**Background**

Our dealers sell to club and league pilots who race 5-inch first-person-view quadcopters. These pilots crash every weekend and repair at the trackside. They want a factory-built racer that flies out of the box and takes the spares that dealers already stock. They supply their own battery.

**Goals**

- 21 N of thrust from each of the four rotors on a full six-cell pack (25.2 V).
- Full throttle on all four for two seconds at a time.
- A race is flown 45 to 52 degrees nose-down. The pilot must be able to set the camera by hand to look level anywhere in that range, and the 5.8 GHz analog picture must hold in that attitude.
- A helper can tell front from back at 10 m.
- A broken arm is changed at the track in 20 minutes, without soldering.

**Constraints**

- 3,000 a year.
- No more than 320 g without battery.
- With propellers turning, it fits a 300 mm square and is no more than 75 mm high without battery.
- At full thrust the propellers touch nothing.
- Battery: 242 g, 35 mm wide, with an XT60 connector.
- Dealer spares must fit:
  - propellers with a 5 mm bore
  - motors with four M3 holes on a 16 mm circle
  - circuit boards on a 20 x 20 mm hole pattern
  - cameras 14 mm wide with M2 side holes
- The 2.4 GHz radio link must not be shaded by the airframe.
- Flown outdoors in dry weather, over grass and dust.
- Works cost under 170 euros without battery, for a shop price of about 350.

Processes and suppliers are open.

# The design

**What full throttle asks of the frame**

Four rotors at 21 N give 84 N. I aim for 297 g, so with the 242 g pack the craft takes off at 539 g, or 5.3 N. Hover needs only 1.3 N a rotor. Full thrust and crashes therefore size the structure.

The motors go on a square with a 190 mm diagonal, 134.4 mm from shaft to shaft. The propellers sweep 128.3 mm, so neighbouring discs pass 6 mm apart and the outline is 263 mm square. The brief would allow 300 mm, but that puts each motor 26 mm further out. The bending stress at the arm's root would rise from 22 to 32 MPa, for nothing a racer needs.

One routed cross would be the simplest frame, but one broken limb would scrap it. I use four separate arms, 6 mm thick, clamped between a 3 mm plate below and a 2 mm plate above. Left and right roots lap at half depth: two tongues of 2.85 mm share the 6 mm. Turned over, an arm becomes the other hand, so a dealer stocks one spare for all corners.

The sheet is phenolic laminate. Carbon-epoxy would be far stronger and stiffer, but it costs several times as much and conducts, so it would shade the receiver's antenna wherever a plate or arm came between it and the pilot. Cost and radio decide. The price is a thicker arm. At the plate's edge it sees 21 N x 60 mm = 1,260 N mm. Over 9.5 x 6² / 6 = 57 mm³ that is 22 MPa, with local peaks estimated at 26. I allow about 50 MPa as a lasting stress, so the arm bears 1.9 times full thrust.

**Where the battery and boards go**

On top, a 35 mm wide pack would reach over the blade discs beyond 27 mm from the centre, some 3 mm above the blades. I put it underneath, where it is well clear but meets the ground first. The eight M3 screws there are countersunk flush, and a 1 mm EPDM pad grips the pack. The strap runs between the lower plates, past notches in their sides. A pierced lithium pack can burn, so a tough guard must cover its underside and front end, strapped on with the pack so that it adds no height when the pack is off; crash tests must set its thickness, and it will cost some mass.

The boards are a speed controller, a flight controller with receiver, and a video transmitter. Side by side they would need about 115 mm of body; stacked on the 20 mm pattern they fit over plates 68 mm long. Silicone grommets carry the lower two. The stack screws end 0.5 mm under the top plate, and that sets the 23 mm bay. Four turned 6061 posts span it.

**Four rotors without gears**

Each propeller sits directly on an outrunner. At 2,100 rpm/V the motor gives 4.55 mN m an ampere, so 49.5 A makes 0.22 N m. Moving air for 21 N through this disc takes at least 540 W. At 40,000 rpm the shaft gives 0.22 x 4,190 = 920 W, which leaves 1.7 times for blade losses. With 2.8 V lost in the windings the motor could still reach 47,000 rpm if the pack held 25.2 V. At 198 A it won't: 40,000 rpm leaves 3.3 V for losses in pack, leads and switches, which must be measured. A gearbox would add mass and solve nothing. Lasting torque is 0.11 N m.

I buy the wound stator, magnets and bearings, and make the base, bell, flux ring and shaft. Base and bell are 7075, turned and then milled. The flux ring is mild steel, turned from tube and broached with 14 grooves that place the magnets. The shaft is hardened and ground 420 stainless.

Two 684 bearings carry the shaft. Rotor thrust pulls up through an M2.5 screw, a washer and an O-ring against the lower bearing, whose outer ring bears on a shoulder in the base. The 21 N is about a tenth of such a bearing's static rating. The O-ring also sets the preload, so the rotor will lift slightly at full throttle. The propeller nut clamps hub and bell against a 7 mm collar on the shaft, and a serrated seat carries the torque.

The propellers are moulded polycarbonate, in two hands.

**Seeing ahead while flying nose-down**

The camera pivots on two M2 screws through the soft cheeks of a TPU pod, and friction holds it. The pod's lip and hood stop the lens at 43 and 55 degrees. A TPU holder on the rear posts leans the video antenna back 45 degrees, so it stands within 7 degrees of upright in race attitude. A white fin above the white pod marks the front; the rear is black.

At thousands a year, moulds pay for pod, fin, holder, wire covers and propellers. Printing would tie up machines for every pod. The flat frame parts are routed and need no tooling of their own.

**Leads, assembly and repair**

Three 20 AWG leads run along each arm inside a closed polycarbonate duct, over the middle plate and onto pads at the speed controller's sides. Two 12 AWG leads go to the XT60 plug, and a cable tie takes their pull to the rear left post. An eight-way harness joins the two controllers, and a six-way one goes on to the transmitter. Three wires feed the camera, and a coax feeds the antenna.

Assembly starts from the middle plate with its press nuts and stack screws. Arms, bottom plate, posts and motors follow, then the speed controller. The leads are threaded through their ducts, soldered, and the ducts taped down. The other boards, pod, antenna holder, top plate and fin close the bay. Pad, plug and propellers come last.

To change an arm, take out the eight lower screws and the motor's four with their washers, and peel off the duct. The leads stay soldered. The pad is cut so that it leaves the lower screws free.

**Against the brief**

The changes I call for to the battery's protection and the receiver are not yet in the model that follows, and both hold up its release.

- Thrust of 21 N: to be tested. The power is there on paper if those losses stay within 3.3 V, but the match of propeller to motor is not proven, nor is the rotor's lift on its O-ring.
- Two seconds of full throttle: to be tested. The switches lose 8 x 49.5² x 1.65 mΩ = 32 W. With shunts and copper it is some 47 W, which warms a 12 g board by about 5 degrees a second. The 60 A plug carries 198 A in that time, 3.3 times its rating. Each winding turns 2.8 V x 49.5 A = 139 W into heat in 7 g of copper, up to 50 degrees a second. Plug and wire must be cleared for this with their makers, and the pause between bursts worked out.
- Camera angle: range met, 43 to 55 degrees; whether a hand can turn it and friction still holds it in flight is to be tested.
- Picture in race attitude: the antenna's angle suits it; range to be tested.
- Front from back at 10 m: to be tested.
- Arm change: no soldering and twelve screws; the time is to be tested.
- Volume of 3,000: the processes suit it; output rates are to be tested.
- Mass: 297 g as modelled, which leaves 23 g for those two changes; whether they keep within it is to be weighed once the guard's thickness is set.
- Size: met, 263 of 300 mm square and 65 of 75 mm high to the fin's tip.
- Propellers touch nothing: to be tested, and a weak spot. The pod's flank is 2.1 mm away at rest. With a stiffness of 7 GPa, full thrust lifts the motor 1.3 mm and leans the propeller in by about 0.8 mm. Some 1.3 mm is left; 5 mm arms would bend (6/5)³ = 1.7 times as much and leave 0.7 mm. Neither figure counts the blades' stretch as they spin, up to 0.8 mm at 40,000 rpm if their section were even. It must be worked out for the tapered blade, and the arms lengthened if it uses up the gap. The battery leads also run under the rear left disc and must be strapped down with the pack; a card in the box tells the pilot so.
- Battery and spares: met on the given interfaces: a 35 mm pad, an XT60 plug, a 5 mm shaft, four M3 holes on a 16 mm circle, a 20 x 20 mm stack and M2 screws for a 14 mm camera.
- Radio: not met. The frame's sheets don't conduct, but the boards above and below the receiver do, and shade it. Its antenna must be led out of the stack, clear of boards, battery and propellers; the place has to be worked out, and range to be tested.
- Dry weather and dust: the bay is open and the bearings have only shields, so bearing life is to be tested.
- Cost: not costed, so 170 euros isn't shown; parts, labour and moulds must be priced before release. Phenolic sheet and one arm for four corners serve it.

The arm is the main compromise. One that fails in flight drops the craft with its propellers turning, so I want at least 1.5 times full thrust. At 5 mm thick the peaks would reach 26 x (6/5)² = 37 MPa, or 1.3 times; 6 mm gives 1.9 times, for about 12 g in all and 1 mm of height. Stock screws of this size go in steps of 2 mm. Alone, the motor's 10 mm screws would end 0.4 mm from the windings; a washer under each head makes that 0.9 mm. With a 2 mm bottom plate, the 12 mm screws at the arms' roots would end 1.1 mm under the speed controller's board; the 3 mm plate lets them end level with their nuts, 2.1 mm under it, and the thin pad makes up for its height. I still expect arms to break in hard crashes, and there I rely on the quick change.

design.py (build123d, millimetres) builds the pieces and their assembly, and ends with product, the parts list, where each made piece names the folder of its shop programs. Its other words: bodies: what moves as one, the first standing still; joins: how the copies of a body hold; joints: a tree, each at 0 in the pose drawn; holds_by: the pair that keeps a setting, or hand, or load; stops: copies that meet at the end of a range; cables: drawn only; order: each copy with the way it comes from, and how far; show: about six seconds of the product at work; yearly: how many are made in a year; spec: the ratings, loads, sizes and flows of such a product; drives: what moves each axis; tools: tool points with their payload; balances: it walks, flies, swims or balances; tolerances: datums, sizes and fits that matter, by piece. Part 1 of 2:

FILE: design.py
"""5-inch 6S racing quadcopter. x forward, y left, z up."""
from functools import cache
from math import cos, radians, sin, sqrt, tan

from build123d import *


# ---- Frame: plates and arms are routed from cured sheet. Full thrust stresses an arm to 26 MPa
LAMINATE = "phenolic laminate"
WHEELBASE = 190
MOTOR_XY = WHEELBASE / 2 / sqrt(2)
PAD_T, BOTTOM_T, PLATE_T, ARM_T, BAY = 1, 3, 2, 6, 23  # the bottom plate's 3 mm let the root screws end level with their nuts
Z_BOTTOM = PAD_T
Z_ARM = Z_BOTTOM + BOTTOM_T
Z_MIDDLE = Z_ARM + ARM_T
Z_BAY = Z_MIDDLE + PLATE_T
Z_TOP = Z_BAY + BAY
Z_DECK = Z_TOP + PLATE_T
CORNERS = [(-1, -1), (1, -1), (1, 1), (-1, 1)]  # motors 1 to 4: rear right, front right, front left, rear left
M3_HOLE = 3.1
ROUTED_R = 1.2  # corners left by a 2 mm cutter
POST_X, POST_Y, POST_D, POST_THREAD = 24.7, 11.2, 5, 8
GRIP = 0.2  # soft sleeves are so much tighter than what they are pushed on
ROOT_SCREW = (18.7, 6.5)  # second screw of each arm
SUNK_HOLE, SUNK_HEAD_D = 3.2, 6.72  # the heads over the battery lie flush: ISO 10642 M3
PRESS_NUT_HOLE, PRESS_NUT_SHANK, PRESS_NUT_D, PRESS_NUT_T = 4.2, 1.8, 6, 1  # the screw draws its flange onto the plate
STACK_PITCH = 20  # the 20 x 20 board pattern
DRIVER_HOLE = 4.5  # lets a key reach the stack screws
HULL = [(7, 16.5), (9, 18), (19.7, 17.6), (27, 22.3), (34, 17), (34.2, 11), (33.3, 0)]  # a quarter of the lower plates
SIDE_WINDOW = [(-5, 8), (0, 2.5), (5, 8)]
END_WINDOW = [(4.5, 0), (12.5, -5), (12.5, 5)]
TOP_WAIST = [(1.8, 12.6), (5, 9.7), (15.5, 9.7), (20.8, 15)]
TOP_NOSE = [(27.5, 15), (31, 11.8), (30.7, 7.6), (27.6, 5.2)]
TOP_TAIL = [(-26, 15), (-28.7, 12.5), (-28.7, 9.3), (-25, 6), (-23.8, 0)]
TOP_SLOT, SLOT_R = [(6.3, 2.4), (16.3, 2.4), (10.9, 7.6), (1.9, 7.6)], 0.55  # their corners are picked out by a 1 mm cutter
# A quarter of the pad. Its ends are as wide as a 6S pack, and leave the arms' screws free
PAD_QUARTER, PAD_R = [(31.5, 17.5), (21, 17.5), (21, 14.8), (28.3, 14.8), (28.3, 8.4), (22.3, 5.8), (22.3, 2.8)], 1

# ---- Arm: the motor's axis is its origin, x runs outward
ARM_ANGLE, ARM_W = 52.6, 9.5
MOTOR_PCD = 16  # four M3 on the 16 mm motor pattern
ARM_EYE = 6  # room for the shaft's screw
ARM_HEAD = [(-20, -ARM_W / 2), (-13, -5.2), (-5.7, -8.6), (-1.5, -8.1), (13, -12), (15.8, -8.8), (8.3, -3), (8.3, 3), (10.4, 8.5), (7.9, 10.7), (0, 7.8), (-6.5, 9.8), (-13, 5.8), (-20, ARM_W / 2)]
ARM_NECK = -59
ARM_HEEL = [(19.7, 10.6), (15, 8.6)]  # in the frame's coordinates
LAP, LAP_PLAY = 3.2, 0.05  # left and right roots lap over each other at half depth
LAP_DEPTH = ARM_T / 2 + 0.15  # the tongues stay clear of each other in sheet that is 0.2 over size
COVER_FROM, COVER_L, COVER_H, COVER_EDGE, COVER_WALL, COVER_LEAN = -54, 34, 4.3, 0.9, 1.2, 0.15  # a closed duct, taped down over its whole floor
SLEEVE_FROM, SLEEVE_L, SLEEVE_WALL = -18.3, 6.5, 0.25
LEAD_D, LEAD_PITCH = 1.7, 1.8  # 20 AWG silicone wire

# ---- Motor 2207
FOOT_D, FOOT_H, BASE_HUB_D, STATOR_SEAT_D = 4.7, 3.2, 12.8, 12.2
TUBE_D, TUBE_TOP, TUBE_BORE = 11, 14, 8
BEARING_D, BEARING_BORE, BEARING_W, INNER_RING_D, BALL_D, BALL_PCD = 9, 4, 4, 5.6, 1.3, 6.4  # 684ZZ
BEARING_SEAT, JOURNAL = BEARING_D - 0.008, BEARING_BORE - 0.007  # M6 and g5: the shaft slides in its bearings, and the O-ring preloads them
SEAT_BAND = [-0.004, 0.005]  # the limits of M6, from the seat as drawn
LOWER_BEARING, UPPER_BEARING = 3.3, TUBE_TOP - BEARING_W
STATOR_Z, STATOR_D, STATOR_H, YOKE_D, SLOTS, TOOTH_W, SHOE_T, SLOT_MOUTH = 6, 22, 7, 13.2, 12, 1.7, 0.6, 1.2
COIL_IN, COIL_OUT, COIL_END = 6.7, 10, 1.5
AIR_GAP, GLUE = 0.2, 0.02
POLES, MAGNET_T, MAGNET_H, MAGNET_ARC = 14, 1, 7.5, 19
MAGNET_R = STATOR_D / 2 + AIR_GAP
MAGNET_Z = STATOR_Z + (STATOR_H - MAGNET_H) / 2
BELL_D, BELL_END_D, BELL_Z, BELL_RIM, BELL_TOP = 28.2, 27.8, 4.5, 15.7, 19
GROOVE_D, GROOVE_ARC = 2 * (MAGNET_R + MAGNET_T), MAGNET_ARC + 0.4  # each magnet lies in a groove of the flux ring
RING_BORE, RING_D, RING_H = GROOVE_D - 0.6, 26.8, MAGNET_Z + MAGNET_H - BELL_Z  # 1.2 mm of iron behind the magnets
LEDGE_BORE = 23.4  # ring and magnets stop on this ledge of the bell
BELL_CEILING, BELL_SEAT_D, BELL_NECK, BELL_CROWN = 15, 11, 18.3, (12.9, 16.5)
SPOKES, SPOKE_ANGLE = 5, 4
SPOKE = [(5, 2.2), (16, 1), (16, -0.2), (5, -1)]  # its foot: it tapers, and leans a little off the radius
BRANCH, BRANCH_W = [(5.6, -1.2), (12.4, -9.3)], 1.3  # a lower rib slants from each spoke's root to the rim
BRANCH_TOP, BRANCH_CUT, BRANCH_RUN = 16.55, 1.5, 3  # one stroke takes its top down, from so far beyond its root
WINDOW_IN, WINDOW_OUT, WINDOW_R, WINDOW_FLOOR = 7.3, 12.3, 0.85, 14.6  # between each spoke and its rib, the rim too is cut down to this floor
BEVEL_FROM, BEVEL_ANGLE = 16, 30  # above this height the flanks of spokes, ribs and rim lean back
SKIRT_EDGE = 0.2
SERRATIONS, SERRATION_DEPTH = 12, 0.25  # the seat bites into the propeller's hub
SHAFT_END, SHAFT_TOP, SHAFT_D, HUB_BORE, PRESS = 2.5, 31.5, 5, 5.2, 0.03
THREAD_FROM, SHAFT_HOLLOW, HOLLOW_DEPTH, SHAFT_TAP, SHAFT_TAP_DEPTH = 23.5, 2.5, 10, 2.5, 5.5
COLLAR_D, COLLAR_Z, TIP_EDGE = 7, TUBE_TOP + 0.25, 0.4  # the collar takes the propeller nut's pull
WASHER_T = 0.5

# ---- Propeller, 5-inch class: z from the hub's underside
BLADES, HUB_D, HUB_H, HUB_DRAFT, PROP_BORE = 3, 12.8, 6.5, 1, 5.05  # the bore suits an M5 shaft
CORED_D, CORED_PCD, CORED_DEPTH = 1.6, 8.8, 3
# radius; leading edge y, z; trailing edge y, z; thickness; camber
BLADE = [(3.6, 2.7, 4.5, -2.9, 1.9, 2.8, 0.2), (8, 4.8, 5.1, -4.6, 1.4, 2.5, 0.3), (13, 6.1, 5.7, -5.5, 0.8, 2.1, 0.5), (20, 7.2, 5.9, -5.7, 0.4, 1.8, 0.8),
         (30, 7.7, 5.6, -4.9, 0.5, 1.6, 0.8), (40, 7.6, 5.1, -3.6, 1.0, 1.5, 0.6), (48, 7.2, 4.8, -2.8, 1.4, 1.4, 0.4), (55, 6.8, 4.5, -2.2, 1.6, 1.4, 0.3),
         (59, 5.9, 4.2, -2.0, 1.8, 1.4, 0.2), (61.7, 4.2, 3.9, -2.0, 1.8, 1.4, 0.2), (63.3, 2.2, 3.4, -1.9, 1.9, 1.3, 0.1), (64.1, -0.2, 2.6, -1.9, 2.0, 1.1, 0)]
TRAILING_LAND, ROOT_BLEND, BORE_LEAD = 0.7, 0.8, 0.3
NUT_FLANGE_D, NUT_FLANGE_T, NUT_AF, NUT_HEX_TOP, NUT_H = 11.8, 1, 8, 3.9, 5.8  # low, so that the thread runs through its nylon

# ---- Camera and pod, in the frame's coordinates
PIVOT_X, PIVOT_Z, TILT = 31, 27.5, 48
TILT_RANGE = 43, 55  # from the lip to the hood
CAMERA_W, CAMERA_BACK, CAMERA_FRONT, CAMERA_THREAD = 14, 7, 2, 3  # nano camera, M2 side holes
BARREL_D, LENS_D, LENS_FROM, LENS_TO, LENS_FLARE, LENS_EDGE = 11, 12.8, 11.7, 13.2, 0.6, 0.3
CHEEK, SLEEVE_D, POD_WALL, DRAFT = 8.7, 8.4, 1.4, 0.6
POD_KEEL = [(36.8, Z_BAY), (42.3, 21.3), (46.1, 31.9)]  # the chin's ridge, x and z: its lip juts out beyond the lens
POD_JAW = [(34.1, CHEEK, Z_BAY), (40, 6.3, 20.6)]  # the outer corners of its two facets
POD_FLANK = [(35.9, CHEEK), (45.3, 4.3)]  # x and y: the upright facet between cheek and lip
POD_BROW = [(47.4, 30.8), (45, 32.8), (41.3, 30.7), (35.6, 34.5), (36.8, 39.9), (30.9, 43.9)]  # x and z: lip, notch and hood from the side
POD_WEB = [(28.7, 12.3), (29.2, CHEEK - 0.1)]  # blends each sleeve into its cheek
HOOD_TILT, HOOD_R, HOOD_RISE, HOOD_BACK, MOUTH_W, ROOM_FRONT = sum(TILT_RANGE) / 2, 8.15, 0.7, 27.9, 13.2, 3.1
POD_WINDOW = [(15.5, 13), (12.4, 15.8), (12.4, 30.2), (15.5, 33.6)]  # y and z of the cut that bares each post
POD_GILL = [(36.3, 26.9), (39, 24.5), (36.3, 18.4)]  # a vent through each flank

# ---- Fin: z from the top plate. Rows: z, then x and half width of nose, front shoulder, rear shoulder and tail
FIN_FOOT_T, FIN_FOOT_BACK = 3, [(20.3, 13.8), (21.5, 15)]
FIN_BLADE = [(FIN_FOOT_T, (27.6, 1.4), (26, 5), (21.5, 5), (18.8, 1.5)), (28, (15.3, 0.6), (14.2, 1.9), (12.2, 1.9), (11, 0.6))]
FIN_HEEL = [(0, (22, 4.2), (18, 3.2), (16.3, 0.8)), (9, (20.5, 2.9), (18.4, 1.9), (17.5, 0.5))]
FIN_CORE_X, FIN_CORE_D, FIN_CORE_H = 22.5, 5, 7

# ---- Antenna and holder
ANTENNA_FOOT, ANTENNA_LEAN = (-27.2, 0, 29), 45
STEM_D, STEM_L, HEAD_D, HEAD_L, FLUTE_R, FLUTE_DEPTH = 5.8, 13.8, 15.3, 11.8, 1.2, 0.4
SPIGOT_D, SPIGOT_L, COAX_HOLE = 4, 4.8, 2.5
HOLDER_Z, HOLDER_SLEEVE_D = 28.3, 7
BOSS_FROM, BOSS_STEP, BOSS_TO = 2.6, 6.8, 8.5  # along the antenna: a collar, and a short boss on it
BOSS_D, BOSS_COLLAR_D, BOSS_COLLAR_OFF = 6.4, 7.8, 0.4  # the collar stands out most on the side of the bar
HOLDER_BAR = [(-26, POST_Y, HOLDER_Z), (-30.7, 2, HOLDER_Z - 0.8)]  # the middle of its underside: it sweeps back and down from each sleeve
HOLDER_BAR_W, HOLDER_BAR_T = 3.8, 2.9

# ---- Boards
ESC_T, BOARD_T, VTX_T, BOARD_HOLE, VTX_HOLE = 2, 1.6, 1.2, 4, 3.2
THIN_NUT_T, GROMMET_D, GROMMET_FOOT, GROMMET_H, SPACER_T = 1.5, 6, 1.8, 6.6, 1.5  # the grommets' feet keep the lower transistors off the frame's nuts
Z_GROMMET = Z_BAY + THIN_NUT_T
Z_ESC = Z_GROMMET + GROMMET_FOOT - (ESC_T - BOARD_T) / 2  # the thicker board spreads its grommets' lips
Z_FC = Z_GROMMET + GROMMET_H + GROMMET_FOOT
Z_VTX = Z_GROMMET + 2 * GROMMET_H + SPACER_T
ESC_OUTLINE = [(29, 6), (19.8, 6), (19.8, 16.8), (-21.3, 16.8), (-21.3, 7.9), (-29.5, 7.9)]  # left half; its nose lies inside the pod
FC_OUTLINE = [(14.5, 13.6), (-14.5, 13.6)]
VTX_OUTLINE = [(14, 13.3), (6.5, 13.3), (4.5, 11.3), (-5.5, 11.3), (-7, 13.3), (-14, 13.3)]
BOARD_R = 1.5
MOTOR_PADS, MOTOR_PAD_Y = (18, 10, 2), 14.9
PLUS_SLOT, SLOT_SIZE, MINUS_PAD = (-17.3, 0), (6.4, 3.2), (-25.3, -5.3)  # the plus lead is soldered into a plated slot, the minus lead beside the shunts
# JST SH sockets: the middle of each
SOCKETS = {"FC to ESC": (11.2, 0, 0), "FC to VTX": (-11.2, 0, 180), "VTX to FC": (-10.7, 0, 180), "camera": (10.7, 0, 0), "service": (-3.1, 8.1, 90)}
SOCKET_MOUTH, SOCKET_H = 2.6, 2.9
ESC_SOCKET, ESC_SOCKET_H = (22.5, 0), 4.3  # it faces up
COAX_SOCKET, MMCX_SOCKET, USB_SOCKET = (-1.2, -7.6), (3.8, -11.3), (0, 10.625)
BATTERY_LEAD_D = 4.2  # 12 AWG silicone wire
LANES = {1: (-16.9, Z_ESC + 6.2), -1: (-19.9, Z_ESC + 9.3)}  # x and z where the plus and minus leads pass the post
PLUG_AT, PLUG_HEADING, PLUG_SIZE, PLUG_PITCH = (-25, 38.5), 130, (16, 15.6, 8), 7.2  # the XT60 plug and its pins

UP = (Align.CENTER, Align.CENTER, Align.MIN)
DOWN = (Align.CENTER, Align.CENTER, Align.MAX)


def polar(r, angle):
    return r * cos(radians(angle)), r * sin(radians(angle))


def four(x, y):
    return [(a * x, b * y) for a, b in CORNERS]


def flipped(points, a=1, b=1):
    """The same run of points, mirrored and walked backward."""
    return [(a * x, b * y) for x, y in reversed(points)]


def both_sides(half):
    return half + flipped([p for p in half if p[1]], b=-1)


def rounded(points, radius):
    """A polygon with all its corners rounded."""
    with BuildSketch(mode=Mode.PRIVATE) as outline:
        with BuildLine():
            FilletPolyline(*points, radius=radius, close=True)
        make_face()
    face = outline.face()
    return face if face.normal_at().Z > 0 else -face


def turned(profile):
    """The half section of a round piece: radius and height."""
    return Plane.XZ * Face(Wire.make_polygon(profile))


def on_arm(x, y):
    """A point of the frame in the coordinates of the front left arm."""
    p = Vector(x - MOTOR_XY, y - MOTOR_XY).rotate(Axis.Z, -ARM_ANGLE)
    return p.X, p.Y


# ---------------------------------------------------------------- frame
def lower_plate(thickness, post_hole, root_hole, stack_hole):
    half = HULL[::-1] + flipped(HULL[::-1], a=-1)
    with BuildPart() as plate:
        with BuildSketch():
            add(rounded(both_sides(half), ROUTED_R))
            for turn in (0, 180):
                for window in (SIDE_WINDOW, END_WINDOW):
                    add(rounded(window, ROUTED_R), rotation=turn, mode=Mode.SUBTRACT)
        extrude(amount=thickness)
        for spots, d in ((four(POST_X, POST_Y), post_hole), (four(*ROOT_SCREW), root_hole), (four(STACK_PITCH / 2, STACK_PITCH / 2), stack_hole)):
            with Locations(*spots):
                Hole(d / 2)
    return plate.part


def make_bottom_plate():
    """Cut with its underside up."""
    with BuildPart() as plate:
        add(lower_plate(BOTTOM_T, SUNK_HOLE, SUNK_HOLE, DRIVER_HOLE))
        with Locations((0, 0, BOTTOM_T)), Locations(*four(POST_X, POST_Y), *four(*ROOT_SCREW)):
            CounterSinkHole(SUNK_HOLE / 2, SUNK_HEAD_D / 2, counter_sink_angle=90)
    return plate.part


def make_middle_plate():
    return lower_plate(PLATE_T, M3_HOLE, PRESS_NUT_HOLE, M3_HOLE)


def make_top_plate():
    half = TOP_NOSE[::-1] + TOP_WAIST[::-1] + flipped(TOP_WAIST[::-1], a=-1) + TOP_TAIL
    with BuildPart() as plate:
        with BuildSketch():
            add(rounded(both_sides(half), ROUTED_R))
            for a, b in CORNERS:
                add(rounded(flipped(TOP_SLOT, a, b), SLOT_R), mode=Mode.SUBTRACT)
        extrude(amount=PLATE_T)
        with Locations(*four(POST_X, POST_Y)):
            Hole(M3_HOLE / 2)
    return plate.part


def make_arm():
    """One arm serves all four corners: turned over, it is the other hand."""
    tongue = -LAP + LAP_PLAY
    root = [HULL[2], *ARM_HEEL, (ARM_HEEL[-1][0], tongue), (HULL[-1][0], tongue), HULL[-2]]
    outline = [(ARM_NECK + 1, -ARM_W / 2), *ARM_HEAD, (ARM_NECK + 1, ARM_W / 2), *[on_arm(*p) for p in root]]
    with BuildPart() as arm:
        extrude(rounded(outline, ROUTED_R), ARM_T)
        with Locations(Location((*on_arm(POST_X, 0), ARM_T - LAP_DEPTH), (0, 0, -ARM_ANGLE))):
            Box(30, 2 * LAP, ARM_T, align=UP, mode=Mode.SUBTRACT)
        with Locations(on_arm(POST_X, POST_Y), on_arm(*ROOT_SCREW)):
            Hole(M3_HOLE / 2)
        with PolarLocations(MOTOR_PCD / 2, 4, 45):
            Hole(M3_HOLE / 2)
        Hole(ARM_EYE / 2)
    return arm.part


def make_post():
    with BuildPart() as post:
        Cylinder(POST_D / 2, BAY, align=UP)
        chamfer(post.edges().filter_by(GeomType.CIRCLE), 0.3)
        Hole(2.5 / 2)
        with Locations((0, 0, POST_THREAD / 2), (0, 0, BAY - POST_THREAD / 2)):
            Cylinder(3 / 2, POST_THREAD, mode=Mode.SUBTRACT)
    return post.part


def pad_outline():
    return both_sides(PAD_QUARTER + flipped(PAD_QUARTER, a=-1))


def make_battery_pad():
    with BuildPart() as pad:
        extrude(rounded(pad_outline(), PAD_R), PAD_T)
    return pad.part


def cover_section(x, inset):
    """The cover's section at x, so far inside its skin."""
    w, h, edge = ARM_W / 2 - inset, COVER_H - inset, COVER_EDGE - inset * (2 - sqrt(2))
    half = [(w, inset), (w - COVER_LEAN, h - edge), (w - COVER_LEAN - edge, h)]
    return Wire.make_polygon([(x, y, z) for y, z in half + flipped(half, a=-1)])


def cover_duct(end):
    """Half of the leads' way: it narrows from that end to the middle."""
    return Solid.make_loft([cover_section(end, COVER_WALL - COVER_L / 2 * tan(radians(DRAFT))), cover_section(COVER_L / 2, COVER_WALL)], ruled=True)


def make_wire_cover():
    with BuildPart() as cover:
        extrude(Face(cover_section(0, 0)), COVER_L, dir=(1, 0, 0))
        for end in (0, COVER_L):
            add(cover_duct(end), mode=Mode.SUBTRACT)
    return cover.part


def make_lead_sleeve():
    w, h = 2 * LEAD_PITCH + LEAD_D + 0.1, LEAD_D + 0.1
    with BuildPart() as sleeve:
        with BuildSketch(Plane.YZ):
            with Locations((0, h / 2 + SLEEVE_WALL)):
                SlotOverall(w + 2 * SLEEVE_WALL, h + 2 * SLEEVE_WALL)
                SlotOverall(w, h, mode=Mode.SUBTRACT)
        extrude(amount=SLEEVE_L)
    return sleeve.part


# ---------------------------------------------------------------- motor
def base_feet():
    with BuildSketch(mode=Mode.PRIVATE) as feet:
        Circle(BASE_HUB_D / 2)
        for angle in (45, 135):
            SlotCenterToCenter(MOTOR_PCD, FOOT_D, rotation=angle)
        fillet(feet.vertices().filter_by(lambda v: abs(Vector(v).length - BASE_HUB_D / 2) < 0.01), 1.8)
    return feet.face()


def make_motor_base():
    tube, seat, bore, lead = TUBE_D / 2 - GLUE, BEARING_SEAT / 2, TUBE_BORE / 2, 0.3
    with BuildPart() as base:
        extrude(base_feet(), FOOT_H)
        revolve(turned([(0, FOOT_H), (STATOR_SEAT_D / 2, FOOT_H), (STATOR_SEAT_D / 2, STATOR_Z), (tube, STATOR_Z), (tube, TUBE_TOP - lead), (tube - lead, TUBE_TOP), (0, TUBE_TOP)]))
        revolve(turned([(0, 0), (seat + lead, 0), (seat, lead), (seat, LOWER_BEARING + BEARING_W), (bore, LOWER_BEARING + BEARING_W), (bore, UPPER_BEARING),
                        (seat, UPPER_BEARING), (seat, TUBE_TOP - lead), (seat + lead, TUBE_TOP), (0, TUBE_TOP)]), mode=Mode.SUBTRACT)
        with PolarLocations(MOTOR_PCD / 2, 4, 45):
            Hole(3 / 2)
    return base.part


def make_stator_core():
    with BuildPart() as core:
        with BuildSketch():
            Circle(STATOR_D / 2)
            Circle(STATOR_D / 2 - SHOE_T, mode=Mode.SUBTRACT)
            with PolarLocations(STATOR_D / 2, SLOTS, 180 / SLOTS):
                Rectangle(4 * SHOE_T, SLOT_MOUTH, mode=Mode.SUBTRACT)
            with PolarLocations((STATOR_D - SHOE_T) / 4, SLOTS):
                Rectangle((STATOR_D - SHOE_T) / 2, TOOTH_W)
            Circle(YOKE_D / 2)
            Circle(TUBE_D / 2, mode=Mode.SUBTRACT)
        extrude(amount=STATOR_H)
    return core.part


def make_winding():
    """Twelve coils round the teeth, and the ring of wire that links them underneath."""
    with BuildPart(mode=Mode.PRIVATE) as coil:
        for x, width, end in ((COIL_IN, 3.3, COIL_END - 0.4), (COIL_OUT, 4.5, COIL_END)):
            with BuildSketch(Plane.YZ.offset(x)):
                with Locations((0, STATOR_H / 2)):
                    RectangleRounded(width, STATOR_H + 2 * end, 1.5)
        loft(ruled=True)
        Box(STATOR_D, TOOTH_W + 2 * GLUE, STATOR_H, align=UP, mode=Mode.SUBTRACT)
    with BuildPart() as winding:
        with PolarLocations(0, SLOTS):
            add(coil.part)
        revolve(turned([(COIL_IN + 0.5, -COIL_END - 0.1), (COIL_IN + 1.7, -COIL_END - 0.1), (COIL_IN + 1.7, -0.7), (COIL_IN + 0.5, -0.7)]))
    return winding.part


def make_magnet():
    with BuildPart() as magnet:
        half = Rot(0, 0, -MAGNET_ARC / 2) * turned([(MAGNET_R, 0), (GROOVE_D / 2 - GLUE, 0), (GROOVE_D / 2 - GLUE, MAGNET_H), (MAGNET_R, MAGNET_H)])
        revolve(half, revolution_arc=MAGNET_ARC)
    return magnet.part


def make_flux_ring():
    r, bore, lead = RING_D / 2 - GLUE, RING_BORE / 2, 0.2
    with BuildPart() as ring:
        revolve(turned([(bore, 0), (r, 0), (r, RING_H - lead), (r - lead, RING_H), (bore, RING_H)]))
        with BuildSketch():
            with PolarLocations(0, POLES):
                Polygon(polar(bore - 1, GROOVE_ARC / 2), polar(bore - 1, -GROOVE_ARC / 2), polar(RING_D, -GROOVE_ARC / 2), polar(RING_D, GROOVE_ARC / 2), align=None)
            Circle(GROOVE_D / 2, mode=Mode.INTERSECT)
        extrude(amount=RING_H, mode=Mode.SUBTRACT)
    return ring.part


def bell_branch(width, start=0):
    """A strip along the slanted rib, from so far beyond its root."""
    root, tip = map(Vector, BRANCH)
    with BuildSketch(mode=Mode.PRIVATE) as strip:
        SlotCenterPoint((root + tip + (tip - root).normalized() * start) / 2, tip, width)
    return strip.face()


def bell_openings():
    """From one spoke to the next: the wedge that runs out through the rim beside the spoke, and the window beyond the rib."""
    pitch = 360 / SPOKES
    flank = [tuple(Vector(p).rotate(Axis.Z, -pitch))[:2] for p in SPOKE[:2]]
    with BuildSketch(mode=Mode.PRIVATE) as gap:
        Polygon(*flank, polar(BELL_D, -pitch / 2), *SPOKE[2:], align=None)
        Circle(BELL_D / 2 + 1.2, mode=Mode.INTERSECT)
        add(bell_branch(BRANCH_W), mode=Mode.SUBTRACT)
    beyond, beside = gap.faces().sort_by(Axis.Y)
    band = Face(Wire.make_circle(WINDOW_OUT), [Wire.make_circle(WINDOW_IN)])
    return [face.fillet_2d(WINDOW_R, face.vertices()) for face in (beside, (beyond & band).face())]


def make_bell():
    ring_top, seat, bore, end = BELL_Z + RING_H, BELL_SEAT_D / 2, HUB_BORE / 2, BELL_END_D / 2
    with BuildPart() as bell:
        with BuildSketch(Plane.XZ):
            with BuildLine():
                Polyline((end, BELL_RIM), BELL_CROWN, (seat, BELL_NECK), (seat, BELL_TOP), (bore, BELL_TOP), (bore, BELL_CEILING + 0.3), (bore + 0.1, BELL_CEILING),
                         (LEDGE_BORE / 2, BELL_CEILING), (LEDGE_BORE / 2, ring_top), (RING_D / 2, ring_top), (RING_D / 2, BELL_Z), (end - SKIRT_EDGE, BELL_Z), (end, BELL_Z + SKIRT_EDGE))
                ThreePointArc((end, BELL_Z + SKIRT_EDGE), (BELL_D / 2, (BELL_Z + SKIRT_EDGE + BELL_RIM) / 2), (end, BELL_RIM))
            make_face()
        revolve()
        with BuildPart(mode=Mode.PRIVATE) as opening:
            extrude(Pos(0, 0, BRANCH_TOP) * bell_branch(BRANCH_CUT, BRANCH_RUN), BELL_TOP - BRANCH_TOP, dir=(0, 0, 1))
            for face in bell_openings():
                extrude(Pos(0, 0, WINDOW_FLOOR) * face, BEVEL_FROM - WINDOW_FLOOR, dir=(0, 0, 1))
                extrude(Pos(0, 0, BEVEL_FROM) * face, BELL_TOP - BEVEL_FROM, dir=(0, 0, 1), taper=-BEVEL_ANGLE)
        with PolarLocations(0, SPOKES):
            add(opening.part, mode=Mode.SUBTRACT)
        with Locations((0, 0, BELL_TOP)), PolarLocations(seat, SERRATIONS):
            Box(2 * seat - bore, SERRATION_DEPTH * sqrt(2), SERRATION_DEPTH * sqrt(2), rotation=(45, 0, 0), mode=Mode.SUBTRACT)
    return bell.part


def make_shaft():
    """Pressed into the bell from below, up to its collar. M5 above, tapped M2.5 below."""
    journal, shoulder, collar, fit, r, lead = JOURNAL / 2, INNER_RING_D / 2, COLLAR_D / 2, (HUB_BORE + PRESS) / 2, SHAFT_D / 2, 0.3
    with BuildPart() as shaft:
        revolve(turned([(0, SHAFT_END), (journal - 0.2, SHAFT_END), (journal, SHAFT_END + 0.2), (journal, TUBE_TOP), (shoulder, TUBE_TOP), (shoulder, COLLAR_Z), (collar, COLLAR_Z),
                        (collar, BELL_CEILING), (fit, BELL_CEILING), (fit, BELL_TOP - 2 * lead), (r, BELL_TOP - lead), (r, SHAFT_TOP - TIP_EDGE), (r - TIP_EDGE, SHAFT_TOP), (0, SHAFT_TOP)]))
        with Locations((0, 0, SHAFT_TOP)):
            Cylinder(SHAFT_HOLLOW / 2, HOLLOW_DEPTH, align=DOWN, mode=Mode.SUBTRACT)
        with Locations((0, 0, SHAFT_END)):
            Cylinder(SHAFT_TAP / 2, SHAFT_TAP_DEPTH, align=UP, mode=Mode.SUBTRACT)
            Cylinder((SHAFT_TAP - 0.45) / 2, SHAFT_TAP_DEPTH + 1.5, align=UP, mode=Mode.SUBTRACT)
    return shaft.part


# ---------------------------------------------------------------- propeller
def camber_point(row, s, side=0):
    """The point s of the way from leading to trailing edge: on the camber line, or above (1) or below it (-1)."""
    r, y0, z0, y1, z1, thick, camber = row
    half = (thick - TRAILING_LAND * 0.35) * 1.3 * sqrt(max(s, 0)) * (1 - s) + TRAILING_LAND / 2 * s
    return Vector(r, y0 + (y1 - y0) * s, z0 + (z1 - z0) * s + 4 * camber * s * (1 - s) + side * half)


def blade_section(row):
    steps = [k / 6 for k in range(-6, 7)]
    points = [camber_point(row, t * t, 1 if t > 0 else -1) for t in steps]
    return Wire([Edge.make_spline(points, parameters=steps), Edge.make_line(points[-1], points[0])])


@cache
def propeller():
    """Lifts when it turns anticlockwise, seen from above."""
    blade = Solid.make_loft([blade_section(row) for row in BLADE])
    lean = HUB_H * sin(radians(HUB_DRAFT))
    with BuildPart() as prop:
        Cone(HUB_D / 2 - lean, HUB_D / 2, HUB_H, align=UP, rotation=(0, 0, 60))
        with PolarLocations(0, BLADES):
            add(blade)
        roots = prop.edges().filter_by(GeomType.BSPLINE).filter_by(lambda e: all(Vector((e @ t).X, (e @ t).Y).length < HUB_D / 2 for t in (0, 0.5, 1)))
        fillet(roots, ROOT_BLEND)
        with Locations(Plane(origin=(0, 0, 0), z_dir=(0, 0, -1))):
            CounterSinkHole(PROP_BORE / 2, PROP_BORE / 2 + BORE_LEAD, counter_sink_angle=90)
        with Locations((0, 0, HUB_H)), PolarLocations(CORED_PCD / 2, BLADES, 60):
            Cylinder(CORED_D / 2, CORED_DEPTH, align=DOWN, mode=Mode.SUBTRACT)
    return prop.part


def make_propeller_ccw():
    return propeller()


def make_propeller_cw():
    with BuildPart() as prop:
        add(propeller())
        mirror(about=Plane.XZ, mode=Mode.REPLACE)
    return prop.part


# ---------------------------------------------------------------- camera, pod, fin, antenna
def lens_plane(tilt):
    """At the camera's pivot, with z along a lens that looks up by tilt."""
    return Plane((PIVOT_X, 0, PIVOT_Z), x_dir=(0, 1, 0), z_dir=(cos(radians(tilt)), 0, sin(radians(tilt))))


def chin_facets(inset=0.0):
    """The planes of the chin and the flanks, on both sides, facing outward."""
    (foot, knee, lip), (low, high), (back, front) = [Vector(x, 0, z) for x, z in POD_KEEL], map(Vector, POD_JAW), map(Vector, POD_FLANK)
    planes = []
    for a, b, c in ((foot, low, knee), (knee, high, lip), (front, back, front + (0, 0, 1))):
        normal = (b - a).cross(c - a).normalized()
        planes += [Plane((a.X, s * a.Y, a.Z), z_dir=(normal.X, s * normal.Y, normal.Z)).offset(-inset) for s in (1, -1)]
    return planes


def on_lens(along, up, tilt=HOOD_TILT):
    """x and z of a point so far along the lens's axis, and so far above it."""
    point = lens_plane(tilt).from_local_coords((0, up, along))
    return point.X, point.Z


def pod_room():
    """What the camera swings in, and the hollow of the chin: open to the rear and below, and drafted along the hood's axis.
    At the lowest tilt the camera's front lies on two shoulders under the hood"""
    lean, reach, low = tan(radians(DRAFT)), 40, TILT_RANGE[0]
    shoulder = [on_lens(CAMERA_FRONT, 1, low), (HOOD_BACK, PIVOT_Z + (CAMERA_FRONT + (PIVOT_X - HOOD_BACK) * cos(radians(low))) / sin(radians(low)))]
    with BuildPart() as room:
        for along in (-reach, LENS_TO + 1):
            with BuildSketch(lens_plane(HOOD_TILT).offset(along)):
                Rectangle(CAMERA_W + 2 * lean * (CAMERA_FRONT - along), 2 * reach)
        loft()
        with BuildSketch(Plane.XZ):
            Polygon((10, Z_BAY - 5), (50, Z_BAY - 5), on_lens(LENS_TO + 3, -3.3), on_lens(ROOM_FRONT, -3), *shoulder, (HOOD_BACK, Z_TOP), (10, Z_TOP), align=None)
        extrude(amount=CHEEK, both=True, mode=Mode.INTERSECT)
        for facet in chin_facets(POD_WALL):
            split(bisect_by=facet, keep=Keep.BOTTOM)
    return room.part


def pod_mouth():
    """The lens's way out: an oblong, whose ends stop the lens's rim at the lowest and the highest tilt."""
    swing, rim = radians(TILT_RANGE[1] - HOOD_TILT), LENS_TO - LENS_EDGE
    height, stop = 2 * (LENS_D / 2 * cos(swing) + rim * sin(swing)), rim * cos(swing) - LENS_D / 2 * sin(swing)
    with BuildPart() as mouth:
        for along in (0, LENS_TO + 2):
            grow = 2 * tan(radians(DRAFT)) * (stop - along)
            with BuildSketch(lens_plane(HOOD_TILT).offset(along)):
                SlotOverall(height + grow, MOUTH_W + grow, rotation=90)
        loft()
    return mouth.part


def pod_skin():
    outline = Wire.make_polygon([(x, 0, z) for x, z in [*POD_BROW, (HOOD_BACK, POD_BROW[-1][1]), (HOOD_BACK, Z_BAY - 1), (POD_BROW[0][0], Z_BAY - 1)]])
    brow = [Solid.make_loft([outline, Pos(0, s * (CHEEK + 1), -0.25) * outline], ruled=True) for s in (1, -1)]  # it falls to both sides, for draft
    with BuildPart() as pod:
        with BuildSketch(Plane.XY.offset(Z_BAY)):
            Polygon(*both_sides([(POD_BROW[0][0], CHEEK), (POST_X, CHEEK)]), align=None)
        extrude(amount=BAY, dir=(0, 0, 1))
        with Locations(lens_plane(HOOD_TILT)), Locations((0, HOOD_RISE)):
            Cylinder(HOOD_R, LENS_TO + 2, align=UP)
        add(brow[0] + brow[1], mode=Mode.INTERSECT)
        for facet in chin_facets():
            split(bisect_by=facet, keep=Keep.BOTTOM)
        with BuildSketch(Plane.XY.offset(Z_BAY)):
            with Locations((POST_X, POST_Y)):
                Circle(SLEEVE_D / 2)
            Polygon((POST_X, POST_Y), (POST_X, CHEEK - 3), (POD_WEB[1][0], CHEEK - 3), *POD_WEB[::-1], align=None)
            mirror(about=Plane.XZ)
        extrude(amount=BAY, dir=(0, 0, 1))
        for s in (1, -1):
            with BuildSketch(Plane.YZ):
                Polygon(*flipped(POD_WINDOW, a=s)[::s], align=None)
            extrude(amount=PIVOT_X, dir=(1, 0, 0), mode=Mode.SUBTRACT)
        with BuildSketch(Plane.XZ):
            Polygon(*POD_GILL, align=None)
        extrude(amount=CHEEK + 1, both=True, mode=Mode.SUBTRACT)
    return pod.part


def make_camera_pod():
    with BuildPart() as pod:
        add(pod_skin())
        add(pod_room(), mode=Mode.SUBTRACT)
        add(pod_mouth(), mode=Mode.SUBTRACT)
        with Locations((POST_X, POST_Y), (POST_X, -POST_Y)):
            Hole((POST_D - GRIP) / 2, 2 * Z_TOP)
        with Locations(Plane((PIVOT_X, 0, PIVOT_Z), z_dir=(0, 1, 0))):
            Cylinder(2.1 / 2, 4 * CHEEK, mode=Mode.SUBTRACT)
    return pod.part


def make_camera():
    """z along the lens, x along the pivot."""
    with BuildPart() as camera:
        with BuildSketch(Plane.XY.offset(-CAMERA_BACK)):
            RectangleRounded(CAMERA_W, CAMERA_W, 2)
        extrude(amount=CAMERA_BACK + CAMERA_FRONT)
        chamfer(camera.edges().group_by(Axis.Z)[-1], 0.5)
        rim = LENS_D / 2
        revolve(turned([(0, 0), (BARREL_D / 2, 0), (BARREL_D / 2, LENS_FROM), (rim, LENS_FROM + LENS_FLARE), (rim, LENS_TO - LENS_EDGE), (rim - LENS_EDGE, LENS_TO), (rim - 1, LENS_TO), (rim - 1, LENS_TO - 0.5), (0, LENS_TO - 0.5)]))
        with Locations(Plane.YZ.offset((CAMERA_W - CAMERA_THREAD) / 2), Plane.YZ.offset(-(CAMERA_W - CAMERA_THREAD) / 2)):
            Cylinder(2 / 2, CAMERA_THREAD, mode=Mode.SUBTRACT)
    return camera.part


def make_lens_glass():
    with BuildPart() as glass:
        with BuildSketch(Plane.XZ):
            with BuildLine():
                r = LENS_D / 2 - 1
                Polyline((0, 1.2), (0, 0), (r, 0), (r, 0.3))
                TangentArc((0, 1.2), (r, 0.3), tangent=(1, 0))
            make_face()
        revolve()
    return glass.part


def fin_loft(rows):
    return Solid.make_loft([Wire.make_polygon([(x, y, z) for x, y in both_sides(list(half))]) for z, *half in rows], ruled=True)


def make_fin():
    with BuildPart() as fin:
        with BuildSketch():
            Polygon(*both_sides(TOP_NOSE[::-1] + FIN_FOOT_BACK[::-1]), align=None)
        extrude(amount=FIN_FOOT_T)
        chamfer(fin.edges().group_by(Axis.Z)[-1].filter_by(lambda e: abs(e.center().Y) > TOP_NOSE[-1][1] and e.center().X > POST_X + 2), 0.9)
        add(fin_loft(FIN_BLADE))
        add(fin_loft(FIN_HEEL))
        with Locations((POST_X, POST_Y), (POST_X, -POST_Y)):
            Hole(M3_HOLE / 2)
        with Locations((FIN_CORE_X, 0, 0)):
            Cone(FIN_CORE_D / 2, FIN_CORE_D / 4, FIN_CORE_H, align=UP, mode=Mode.SUBTRACT)
    return fin.part


ANTENNA_PLANE = Plane(ANTENNA_FOOT, x_dir=(0, 1, 0), z_dir=(-sin(radians(ANTENNA_LEAN)), 0, cos(radians(ANTENNA_LEAN))))


def holder_bore():
    """The antenna's seat, and the hole for its coax."""
    with BuildPart() as bore:
        with Locations(ANTENNA_PLANE.offset(BOSS_TO - SPIGOT_L)):
            Cylinder((SPIGOT_D - 2 * GRIP) / 2, SPIGOT_L, align=UP)
            Cylinder(COAX_HOLE / 2, 2 * SPIGOT_L)
    return bore.part


def holder_body():
    with BuildPart() as holder:
        with Locations((-POST_X, POST_Y, HOLDER_Z), (-POST_X, -POST_Y, HOLDER_Z)):
            Cone(HOLDER_SLEEVE_D / 2 + 0.05, HOLDER_SLEEVE_D / 2 - 0.05, Z_TOP - HOLDER_Z, align=UP)
        for x, y, z in HOLDER_BAR + [(x, -y, z) for x, y, z in reversed(HOLDER_BAR)]:
            with BuildSketch(Plane.XZ.offset(y)), Locations((x, z + HOLDER_BAR_T / 2)):
                Rectangle(HOLDER_BAR_W, HOLDER_BAR_T)
        loft(ruled=True)
        with Locations(ANTENNA_PLANE.offset(BOSS_FROM)):
            Cylinder(BOSS_D / 2, BOSS_TO - BOSS_FROM, align=UP)
            with Locations((0, BOSS_COLLAR_OFF)):
                Cylinder(BOSS_COLLAR_D / 2, BOSS_STEP - BOSS_FROM, align=UP)
        with Locations((-POST_X, POST_Y), (-POST_X, -POST_Y)):
            Hole((POST_D - GRIP) / 2, 2 * Z_TOP)
    return holder.part


def make_antenna_holder():
    with BuildPart() as holder:
        add(holder_body())
        add(holder_bore(), mode=Mode.SUBTRACT)
    return holder.part


def make_antenna():
    r, top, foot = HEAD_D / 2, STEM_L + HEAD_L, BOSS_TO - SPIGOT_L
    with BuildPart() as antenna:
        revolve(turned([(0, foot), (SPIGOT_D / 2 - 0.3, foot), (SPIGOT_D / 2, foot + 0.3), (SPIGOT_D / 2, BOSS_TO), (STEM_D / 2, BOSS_TO), (STEM_D / 2, STEM_L),
                        (r, STEM_L), (r, top), (r - 3, top), (r - 3.3, top - 0.4), (0, top - 0.4)]))
        fillet(antenna.edges().filter_by(GeomType.CIRCLE).filter_by(lambda e: e.radius > r - 0.01 or abs(e.arc_center.Z - STEM_L) < 0.01), 1.4)
        with Locations((0, 0, STEM_L)), PolarLocations(r + FLUTE_R - FLUTE_DEPTH, 2):
            Cylinder(FLUTE_R, HEAD_L, align=UP, mode=Mode.SUBTRACT)
    return antenna.part


# ---------------------------------------------------------------- boards
def board(half, thickness, hole):
    with BuildPart() as bare:
        extrude(rounded(both_sides(half), BOARD_R), thickness)
        with GridLocations(STACK_PITCH, STACK_PITCH, 2, 2):
            Hole(hole / 2)
    return bare.part


def make_speed_controller():
    with BuildPart() as bare:
        add(board(ESC_OUTLINE, ESC_T, BOARD_HOLE))
        with BuildSketch(), Locations(PLUS_SLOT):
            SlotOverall(*SLOT_SIZE)
        extrude(amount=ESC_T, mode=Mode.SUBTRACT)
    return bare.part


def make_flight_controller():
    return board(FC_OUTLINE, BOARD_T, BOARD_HOLE)


def make_video_transmitter():
    return board(VTX_OUTLINE, VTX_T, VTX_HOLE)


# ---------------------------------------------------------------- standard parts
def ring(bore, outside, height):
    with BuildPart() as part:
        Cylinder(outside / 2, height, align=UP)
        Hole(bore / 2)
    return part.part


def make_bearing_inner_ring():
    with BuildPart() as inner:
        add(ring(BEARING_BORE, INNER_RING_D, BEARING_W))
        with Locations((0, 0, BEARING_W / 2)):
            Torus(BALL_PCD / 2, BALL_D / 2 + 0.04, mode=Mode.SUBTRACT)
    return inner.part

def make_bearing_outer_ring():
    with BuildPart() as outer:
        add(ring(INNER_RING_D + 0.4, BEARING_D, BEARING_W))
        with Locations((0, 0, BEARING_W / 2)):
            Torus(BALL_PCD / 2, BALL_D / 2)
    return outer.part


def button_screw(d, length):
    head, height, key = {2: (3.5, 1.1, 1.3), 2.5: (4.7, 1.4, 1.5), 3: (5.7, 1.65, 2)}[d]
    with BuildPart() as screw:
        with BuildSketch(Plane.XZ):
            with BuildLine():
                Polyline((key * 0.65, height), (0, height), (0, -length), (d * 0.38, -length), (d / 2, d * 0.12 - length), (d / 2, 0), (head / 2, 0), (head / 2, height * 0.15))
                RadiusArc((key * 0.65, height), (head / 2, height * 0.15), head * 0.55)
            make_face()
        revolve()
        with BuildSketch(Plane.XY.offset(height)):
            RegularPolygon(key / 2, 6, major_radius=False)
        extrude(amount=-height * 0.65, mode=Mode.SUBTRACT)
    return screw.part


def sunk_screw(length):
    """M3; its origin is the middle of its top face."""
    d, r = 3, SUNK_HEAD_D / 2
    with BuildPart() as screw:
        revolve(turned([(0, 0), (r, 0), (d / 2, d / 2 - r), (d / 2, d * 0.12 - length), (d * 0.38, -length), (0, -length)]))
        with BuildSketch():
            RegularPolygon(1, 6, major_radius=False)
        extrude(amount=-1.1, mode=Mode.SUBTRACT)
    return screw.part


def hexagon_nut(d, across, height, top=None, flange=None):
    """top: the height of its nylon collar; flange: diameter and thickness."""
    corner = across / sqrt(3)
    with BuildPart() as nut:
        with BuildSketch():
            RegularPolygon(across / 2, 6, major_radius=False)
        extrude(amount=height)
        revolve(turned([(0, 0), (across / 2, 0), (corner + 0.1, 0.35), (corner + 0.1, height - 0.35), (across / 2, height), (0, height)]), mode=Mode.INTERSECT)
        if top:
            Cylinder(across * 0.475, top, align=UP)
            fillet(nut.edges().group_by(Axis.Z)[-1], across / 9)
        if flange:
            revolve(turned([(0, 0), (flange[0] / 2, 0), (flange[0] / 2, flange[1] * 0.7), (across / 2 - 0.5, flange[1] * 1.6), (0, flange[1] * 1.6)]))
        Hole(d / 2)
    return nut.part


def make_press_nut():
    with BuildPart() as nut:
        Cylinder(PRESS_NUT_D / 2, PRESS_NUT_T, align=UP)
        Cylinder(PRESS_NUT_HOLE / 2, PRESS_NUT_SHANK, align=DOWN)
        Hole(3 / 2)
    return nut.part


def make_o_ring():
    with BuildPart() as o_ring:
        Torus((BEARING_BORE + 1) / 2, 1 / 2)
    return o_ring.part


def make_grommet():
    r, neck, top = GROMMET_D / 2, BOARD_HOLE / 2, GROMMET_FOOT + BOARD_T
    with BuildPart() as grommet:
        revolve(turned([(1.5, 0), (r - 0.4, 0), (r, 0.4), (r, GROMMET_FOOT), (neck, GROMMET_FOOT), (neck, top), (r, top), (r, GROMMET_H - 0.4), (r - 0.4, GROMMET_H), (1.5, GROMMET_H)]))
    return grommet.part


def make_battery_plug():
    """x runs from the solder cups to the mouth. As on every XT60, plus is the pin on the square side (-y) and minus that on the chamfered side."""
    length, w, h = PLUG_SIZE
    shell = [(-w / 2, h), (-w / 2, 0), (w / 2 - 2.5, 0), (w / 2, 2.5), (w / 2, h - 2.5), (w / 2 - 2.5, h)]
    with BuildPart() as plug:
        with BuildSketch(Plane.YZ) as section:
            Polygon(*shell, align=None)
        extrude(amount=length)
        with BuildSketch(Plane.YZ.offset(length)):
            add(section.sketch_local)
            offset(amount=-0.9, kind=Kind.INTERSECTION)
        extrude(amount=-length / 2, mode=Mode.SUBTRACT)
        with BuildSketch(Plane.YZ.offset(-2)):
            with Locations((PLUG_PITCH / 2, h / 2), (-PLUG_PITCH / 2, h / 2)):
                Circle(3.5 / 2)
        extrude(amount=length + 1)
    return plug.part


# ---------------------------------------------------------------- places
def arm_heading(a, b):
    return {(1, 1): ARM_ANGLE, (-1, 1): 180 - ARM_ANGLE, (-1, -1): 180 + ARM_ANGLE, (1, -1): -ARM_ANGLE}[a, b]


OVER = Rot(180, 0, 0)
MOTORS = [Location((a * MOTOR_XY, b * MOTOR_XY, Z_MIDDLE), (0, 0, arm_heading(a, b))) for a, b in CORNERS]
ARMS = [m * (Pos(0, 0, -ARM_T) if a * b > 0 else OVER) for m, (a, b) in zip(MOTORS, CORNERS)]
ROTORS = [Pos(a * MOTOR_XY, b * MOTOR_XY, Z_MIDDLE) for a, b in CORNERS]
PROPS = [r * Location((0, 0, BELL_TOP), (0, 0, 90 - 90 * a)) for r, (a, b) in zip(ROTORS, CORNERS)]
STACK = four(STACK_PITCH / 2, STACK_PITCH / 2)
POSTS = four(POST_X, POST_Y)
CAMERA = Location(lens_plane(TILT))
PLUG = Location((*PLUG_AT, 0), (0, 0, PLUG_HEADING))

if __name__ == "__main__":
    arm, post, cover, sleeve, grommet = make_arm(), make_post(), make_wire_cover(), make_lead_sleeve(), make_grommet()
    base, core, winding, bell, flux_ring, magnet, shaft = make_motor_base(), make_stator_core(), make_winding(), make_bell(), make_flux_ring(), make_magnet(), make_shaft()
    inner, outer = make_bearing_inner_ring(), make_bearing_outer_ring()
    ccw, cw, o_ring, washer, spacer = make_propeller_ccw(), make_propeller_cw(), make_o_ring(), ring(2.7, 6, WASHER_T), ring(3.2, GROMMET_D, SPACER_T)
    m3_washer = ring(3.2, 7, WASHER_T)
    prop_nut, thin_nut, lock_nut, press_nut = hexagon_nut(5, NUT_AF, NUT_HEX_TOP, NUT_H, (NUT_FLANGE_D, NUT_FLANGE_T)), hexagon_nut(3, 5.5, THIN_NUT_T), hexagon_nut(3, 5.5, 2.4, 4), make_press_nut()
    m3x8, m3x10, m3x25, shaft_screw, camera_screw = *(button_screw(3, n) for n in (8, 10, 25)), button_screw(2.5, 5), button_screw(2, 4)
    post_screw, root_screw = sunk_screw(16), sunk_screw(12)
    assembly = Compound(children=[
        Pos(0, 0, Z_ARM) * OVER * make_bottom_plate(),  # Bottom plate-1
        Pos(0, 0, Z_MIDDLE) * make_middle_plate(),  # Middle plate-1
        Pos(0, 0, Z_TOP) * make_top_plate(),  # Top plate-1
        *[place * arm for place in ARMS],  # Arm
        *[Pos(x, y, Z_BAY) * post for x, y in POSTS],  # Post
        *[Pos(x, y, Z_BOTTOM) * OVER * post_screw for x, y in POSTS],  # Post screw
        *[Pos(x, y, Z_BOTTOM) * OVER * root_screw for x, y in four(*ROOT_SCREW)],  # Root screw
        *[Pos(x, y, Z_BAY) * press_nut for x, y in four(*ROOT_SCREW)],  # Press nut
        *[Pos(-POST_X, s * POST_Y, Z_DECK) * m3x8 for s in (-1, 1)],  # Top screw
        *[Pos(POST_X, s * POST_Y, Z_DECK + FIN_FOOT_T) * m3x10 for s in (-1, 1)],  # Fin screw
        Pos(0, 0, 0) * make_battery_pad(),  # Battery pad-1
        *[m * Pos(COVER_FROM, 0, 0) * cover for m in MOTORS],  # Wire cover
        *[m * Pos(SLEEVE_FROM, 0, 0) * sleeve for m in MOTORS],  # Lead sleeve
        *[m * base for m in MOTORS],  # Motor base
        *[m * Pos(*polar(MOTOR_PCD / 2, 45 + 90 * k), -ARM_T - WASHER_T) * m3_washer for m in MOTORS for k in range(4)],  # Motor washer
        *[m * Pos(*polar(MOTOR_PCD / 2, 45 + 90 * k), -ARM_T - WASHER_T) * OVER * m3x10 for m in MOTORS for k in range(4)],  # Motor screw
        *[m * Pos(0, 0, STATOR_Z) * core for m in MOTORS],  # Stator core
        *[m * Pos(0, 0, STATOR_Z) * winding for m in MOTORS],  # Stator winding
        *[r * Pos(0, 0, z) * outer for r in ROTORS for z in (LOWER_BEARING, UPPER_BEARING)],  # Bearing outer ring
        *[r * Pos(0, 0, z) * inner for r in ROTORS for z in (LOWER_BEARING, UPPER_BEARING)],  # Bearing inner ring
        *[r * Rot(0, 0, SPOKE_ANGLE) * bell for r in ROTORS],  # Bell
        *[r * Pos(0, 0, BELL_Z) * flux_ring for r in ROTORS],  # Flux ring
        *[r * Location((0, 0, MAGNET_Z), (0, 0, k * 360 / POLES)) * magnet for r in ROTORS for k in range(POLES)],  # Magnet
        *[r * shaft for r in ROTORS],  # Shaft
        *[r * Pos(0, 0, (SHAFT_END + LOWER_BEARING) / 2) * o_ring for r in ROTORS],  # Shaft O-ring
        *[r * Pos(0, 0, SHAFT_END - WASHER_T) * washer for r in ROTORS],  # Shaft washer
        *[r * Pos(0, 0, SHAFT_END - WASHER_T) * OVER * shaft_screw for r in ROTORS],  # Shaft screw
        *[place * ccw for place in PROPS[0::2]],  # Propeller CCW
        *[place * cw for place in PROPS[1::2]],  # Propeller CW
        *[place * Pos(0, 0, HUB_H) * prop_nut for place in PROPS],  # Propeller nut
        *[Pos(x, y, Z_MIDDLE - WASHER_T) * OVER * m3x25 for x, y in STACK],  # Stack screw
        *[Pos(x, y, Z_MIDDLE - WASHER_T) * m3_washer for x, y in STACK],  # Stack washer
        *[Pos(x, y, Z_BAY) * thin_nut for x, y in STACK],  # Stack base nut
        *[Pos(x, y, Z_GROMMET + k * GROMMET_H) * grommet for k in (0, 1) for x, y in STACK],  # Grommet
        *[Pos(x, y, Z_VTX - SPACER_T) * spacer for x, y in STACK],  # Stack spacer
        *[Pos(x, y, Z_VTX + VTX_T) * lock_nut for x, y in STACK],  # Stack nut
        Pos(0, 0, Z_ESC) * make_speed_controller(),  # Speed controller-1
        Pos(0, 0, Z_FC) * make_flight_controller(),  # Flight controller-1
        Pos(0, 0, Z_VTX) * make_video_transmitter(),  # Video transmitter-1
        Pos(0, 0, 0) * make_camera_pod(),  # Camera pod-1
        CAMERA * make_camera(),  # Camera-1
        CAMERA * Pos(0, 0, LENS_TO - 0.5) * make_lens_glass(),  # Lens glass-1
        *[Location((PIVOT_X, s * CHEEK, PIVOT_Z), (-90 * s, 0, 0)) * camera_screw for s in (-1, 1)],  # Camera screw
        Pos(0, 0, Z_DECK) * make_fin(),  # Fin-1
        Pos(0, 0, 0) * make_antenna_holder(),  # Antenna holder-1
        Location(ANTENNA_PLANE) * make_antenna(),  # Antenna-1
        PLUG * make_battery_plug(),  # Battery plug-1
    ])


def copies(name, count, first=1):
    return [f"{name}-{k}" for k in range(first, first + count)]


def made(folder, material, finish, **more):
    return {"folder": folder, "material": material, "finish": finish, **more}


def thread(male, d, pitch, start, end):
    return {"male": male, "d": d, "pitch": pitch, "from": start, "to": end}


def propeller_of(n):
    return f"Propeller {'CCW' if n % 2 else 'CW'}-{(n + 1) // 2}"


def rotor_copies(n):
    return [f"{name}-{n}" for name in ("Bell", "Flux ring", "Shaft", "Shaft O-ring", "Shaft washer", "Shaft screw", "Propeller nut")] + [
        propeller_of(n), *copies("Magnet", POLES, (n - 1) * POLES + 1), *copies("Bearing inner ring", 2, 2 * n - 1)]


def motor_joins(n):
    # The outer rings are pressed in with high-temperature retaining compound, which holds them as the aluminium warms and widens
    return [[f"Stator core-{n}", f"Motor base-{n}", "glue"], [f"Shaft-{n}", f"Bell-{n}", "press"], [f"Flux ring-{n}", f"Bell-{n}", "glue"],
            *[[c, f"Motor base-{n}", "press"] for c in copies("Bearing outer ring", 2, 2 * n - 1)],
            *[[c, f"Flux ring-{n}", "glue"] for c in copies("Magnet", POLES, (n - 1) * POLES + 1)],
            [f"Wire cover-{n}", f"Arm-{n}", "glue"], [f"Press nut-{n}", "Middle plate-1", "press"]]


def above(names, travel=30):
    return {"put": names, "from": [0, 0, 1], "travel": travel}


def below(names, travel=30):
    return {"put": names, "from": [0, 0, -1], "travel": travel}


def motor_steps(n):
    bearing = lambda k: [f"Bearing outer ring-{k}", f"Bearing inner ring-{k}"]
    # The finished rotor is balanced in two planes, with putty on the ledge and the ring's lower end
    rotor = [{"put": [f"Bell-{n}"]}, below([f"Shaft-{n}"], 35), below([f"Flux ring-{n}"], 15), below(copies("Magnet", POLES, (n - 1) * POLES + 1), 15)]
    return [{"group": f"rotor {n}", "steps": rotor},
            {"group": f"motor {n}", "steps": [
                {"put": [f"Motor base-{n}"]}, below(bearing(2 * n - 1), 12), above(bearing(2 * n), 10), above([f"Stator core-{n}", f"Stator winding-{n}"], 15),
                above([f"@rotor {n}"], 20), below([f"Shaft O-ring-{n}"], 8), below([f"Shaft washer-{n}"], 8), below([f"Shaft screw-{n}"], 10)]},
            above([f"@motor {n}"]), below(copies("Motor washer", 4, 4 * n - 3), 5), below(copies("Motor screw", 4, 4 * n - 3), 12)]


def board_steps(name, first):
    return [{"group": name.lower(), "steps": [{"put": [f"{name}-1"]}, above(copies("Grommet", 4, first), 8)]}, above([f"@{name.lower()}"])]


def cable(d, finish, *points):
    """Each point: place and direction, on the frame unless a body's name follows."""
    return {"d": d, "finish": finish, "through": [[body[0] if body else "frame", [round(v, 2) for v in at], [round(v, 3) for v in way]] for at, way, *body in points]}


def motor_lead(a, b, k):
    """Phase k from the winding, along the arm and over the middle plate's lobe to its pad."""
    side, lying, ducted = (k - 1) * LEAD_PITCH, Z_MIDDLE + SLEEVE_WALL + LEAD_D / 2 + 0.05, Z_MIDDLE + COVER_WALL + LEAD_D / 2 + 0.1
    inward, lane, top = -Vector(polar(1, ARM_ANGLE)), MOTOR_PAD_Y + 1.2 + k * LEAD_PITCH, Z_ESC + ESC_T + LEAD_D / 2
    along = lambda x, z: Vector(MOTOR_XY, MOTOR_XY, z) + Vector(x, side).rotate(Axis.Z, ARM_ANGLE)
    points = [(along(-COIL_IN - 0.5, Z_MIDDLE + STATOR_Z - COIL_END - 0.8), inward + (0, 0, -0.9)), (along(SLEEVE_FROM + SLEEVE_L, lying), inward), (along(SLEEVE_FROM + 1.5, lying), inward),
              (along(COVER_FROM + COVER_L - 1, ducted), inward), (along(COVER_FROM + 1.5, ducted), inward),
              (along(ARM_NECK - 1 + k * 0.6, Z_BAY + 1.9), inward + (-0.15, 0.15, 0.7)), ((POST_X - 1, lane + 0.5, top + 0.2), (-1, -0.1, 0.1)),
              ((MOTOR_PADS[k] + 3 + 2.5 * k, lane - 0.2, top), (-1, -0.1, 0)), ((MOTOR_PADS[k], MOTOR_PAD_Y, top - 0.2), (-1, -0.6 - 0.3 * k, -0.1))]
    return cable(LEAD_D, "black rubber", *[[(a * x, b * y, z) for x, y, z in point] for point in points])


def battery_lead(s, finish):
    """From its pad out between the stack and the rear left post, over the motor's leads and down to the plug."""
    (lane, over), top = LANES[s], Z_ESC + ESC_T + BATTERY_LEAD_D / 2
    start = [((*PLUS_SLOT, top - 1), (0, 1, 0.6))] if s > 0 else [((*MINUS_PAD, top - 0.2), (0.15, 1, 0.35)), ((lane - 1.8, 3, over - 1.8), (0.45, 1, 0.35))]
    cup = (PLUG * Pos(-2, -s * PLUG_PITCH / 2, PLUG_SIZE[2] / 2)).position
    return cable(BATTERY_LEAD_D, finish, *start, ((lane, POST_Y, over), (0, 1, 0.05)), ((lane, 21 + s, over), (0, 1, -0.2)), (cup, (*polar(1, PLUG_HEADING), -0.3)))


def lead_tie():
    """The cable tie that takes the battery leads' pull to the rear left post. It is drawn as a cord"""
    r, post = BATTERY_LEAD_D / 2 + 0.45, Vector(-POST_X, POST_Y, LANES[1][1] + 1.5)
    low, high = (Vector(x, POST_Y, z) for x, z in LANES.values())
    start = (post - (3, 0, 0), (0, 1, 0.7))
    return cable(0.9, "black rubber", start, (post + (0, 3, 2), (1, 0, 0.6)), (high + (0, 2, r), (1, -0.2, 0)), (low + (r, 0, 0), (0, -0.2, -1)),
                 (low + (0, -2, -r), (-1, -0.2, 0)), (post - (0, 3, 2), (-1, 0, 0.4)), start)


def at_socket(name, top):
    """The mouth of a socket on a board whose upper face is at top."""
    x, y, facing = SOCKETS[name]
    return Vector(x, y, top + SOCKET_H / 2) + Vector(polar(SOCKET_MOUTH, facing))


def harness(colours, *points):
    """A row of 30 AWG wires that leaves one socket, loops round the board's edge and enters the socket above. The colours run from right to left."""
    rows = [Vector(0, k - (len(colours) - 1) / 2) for k in range(len(colours))]
    return [cable(0.7, f"{colour} rubber", *[(at + row, way) for at, way in points]) for row, colour in zip(rows, colours)]
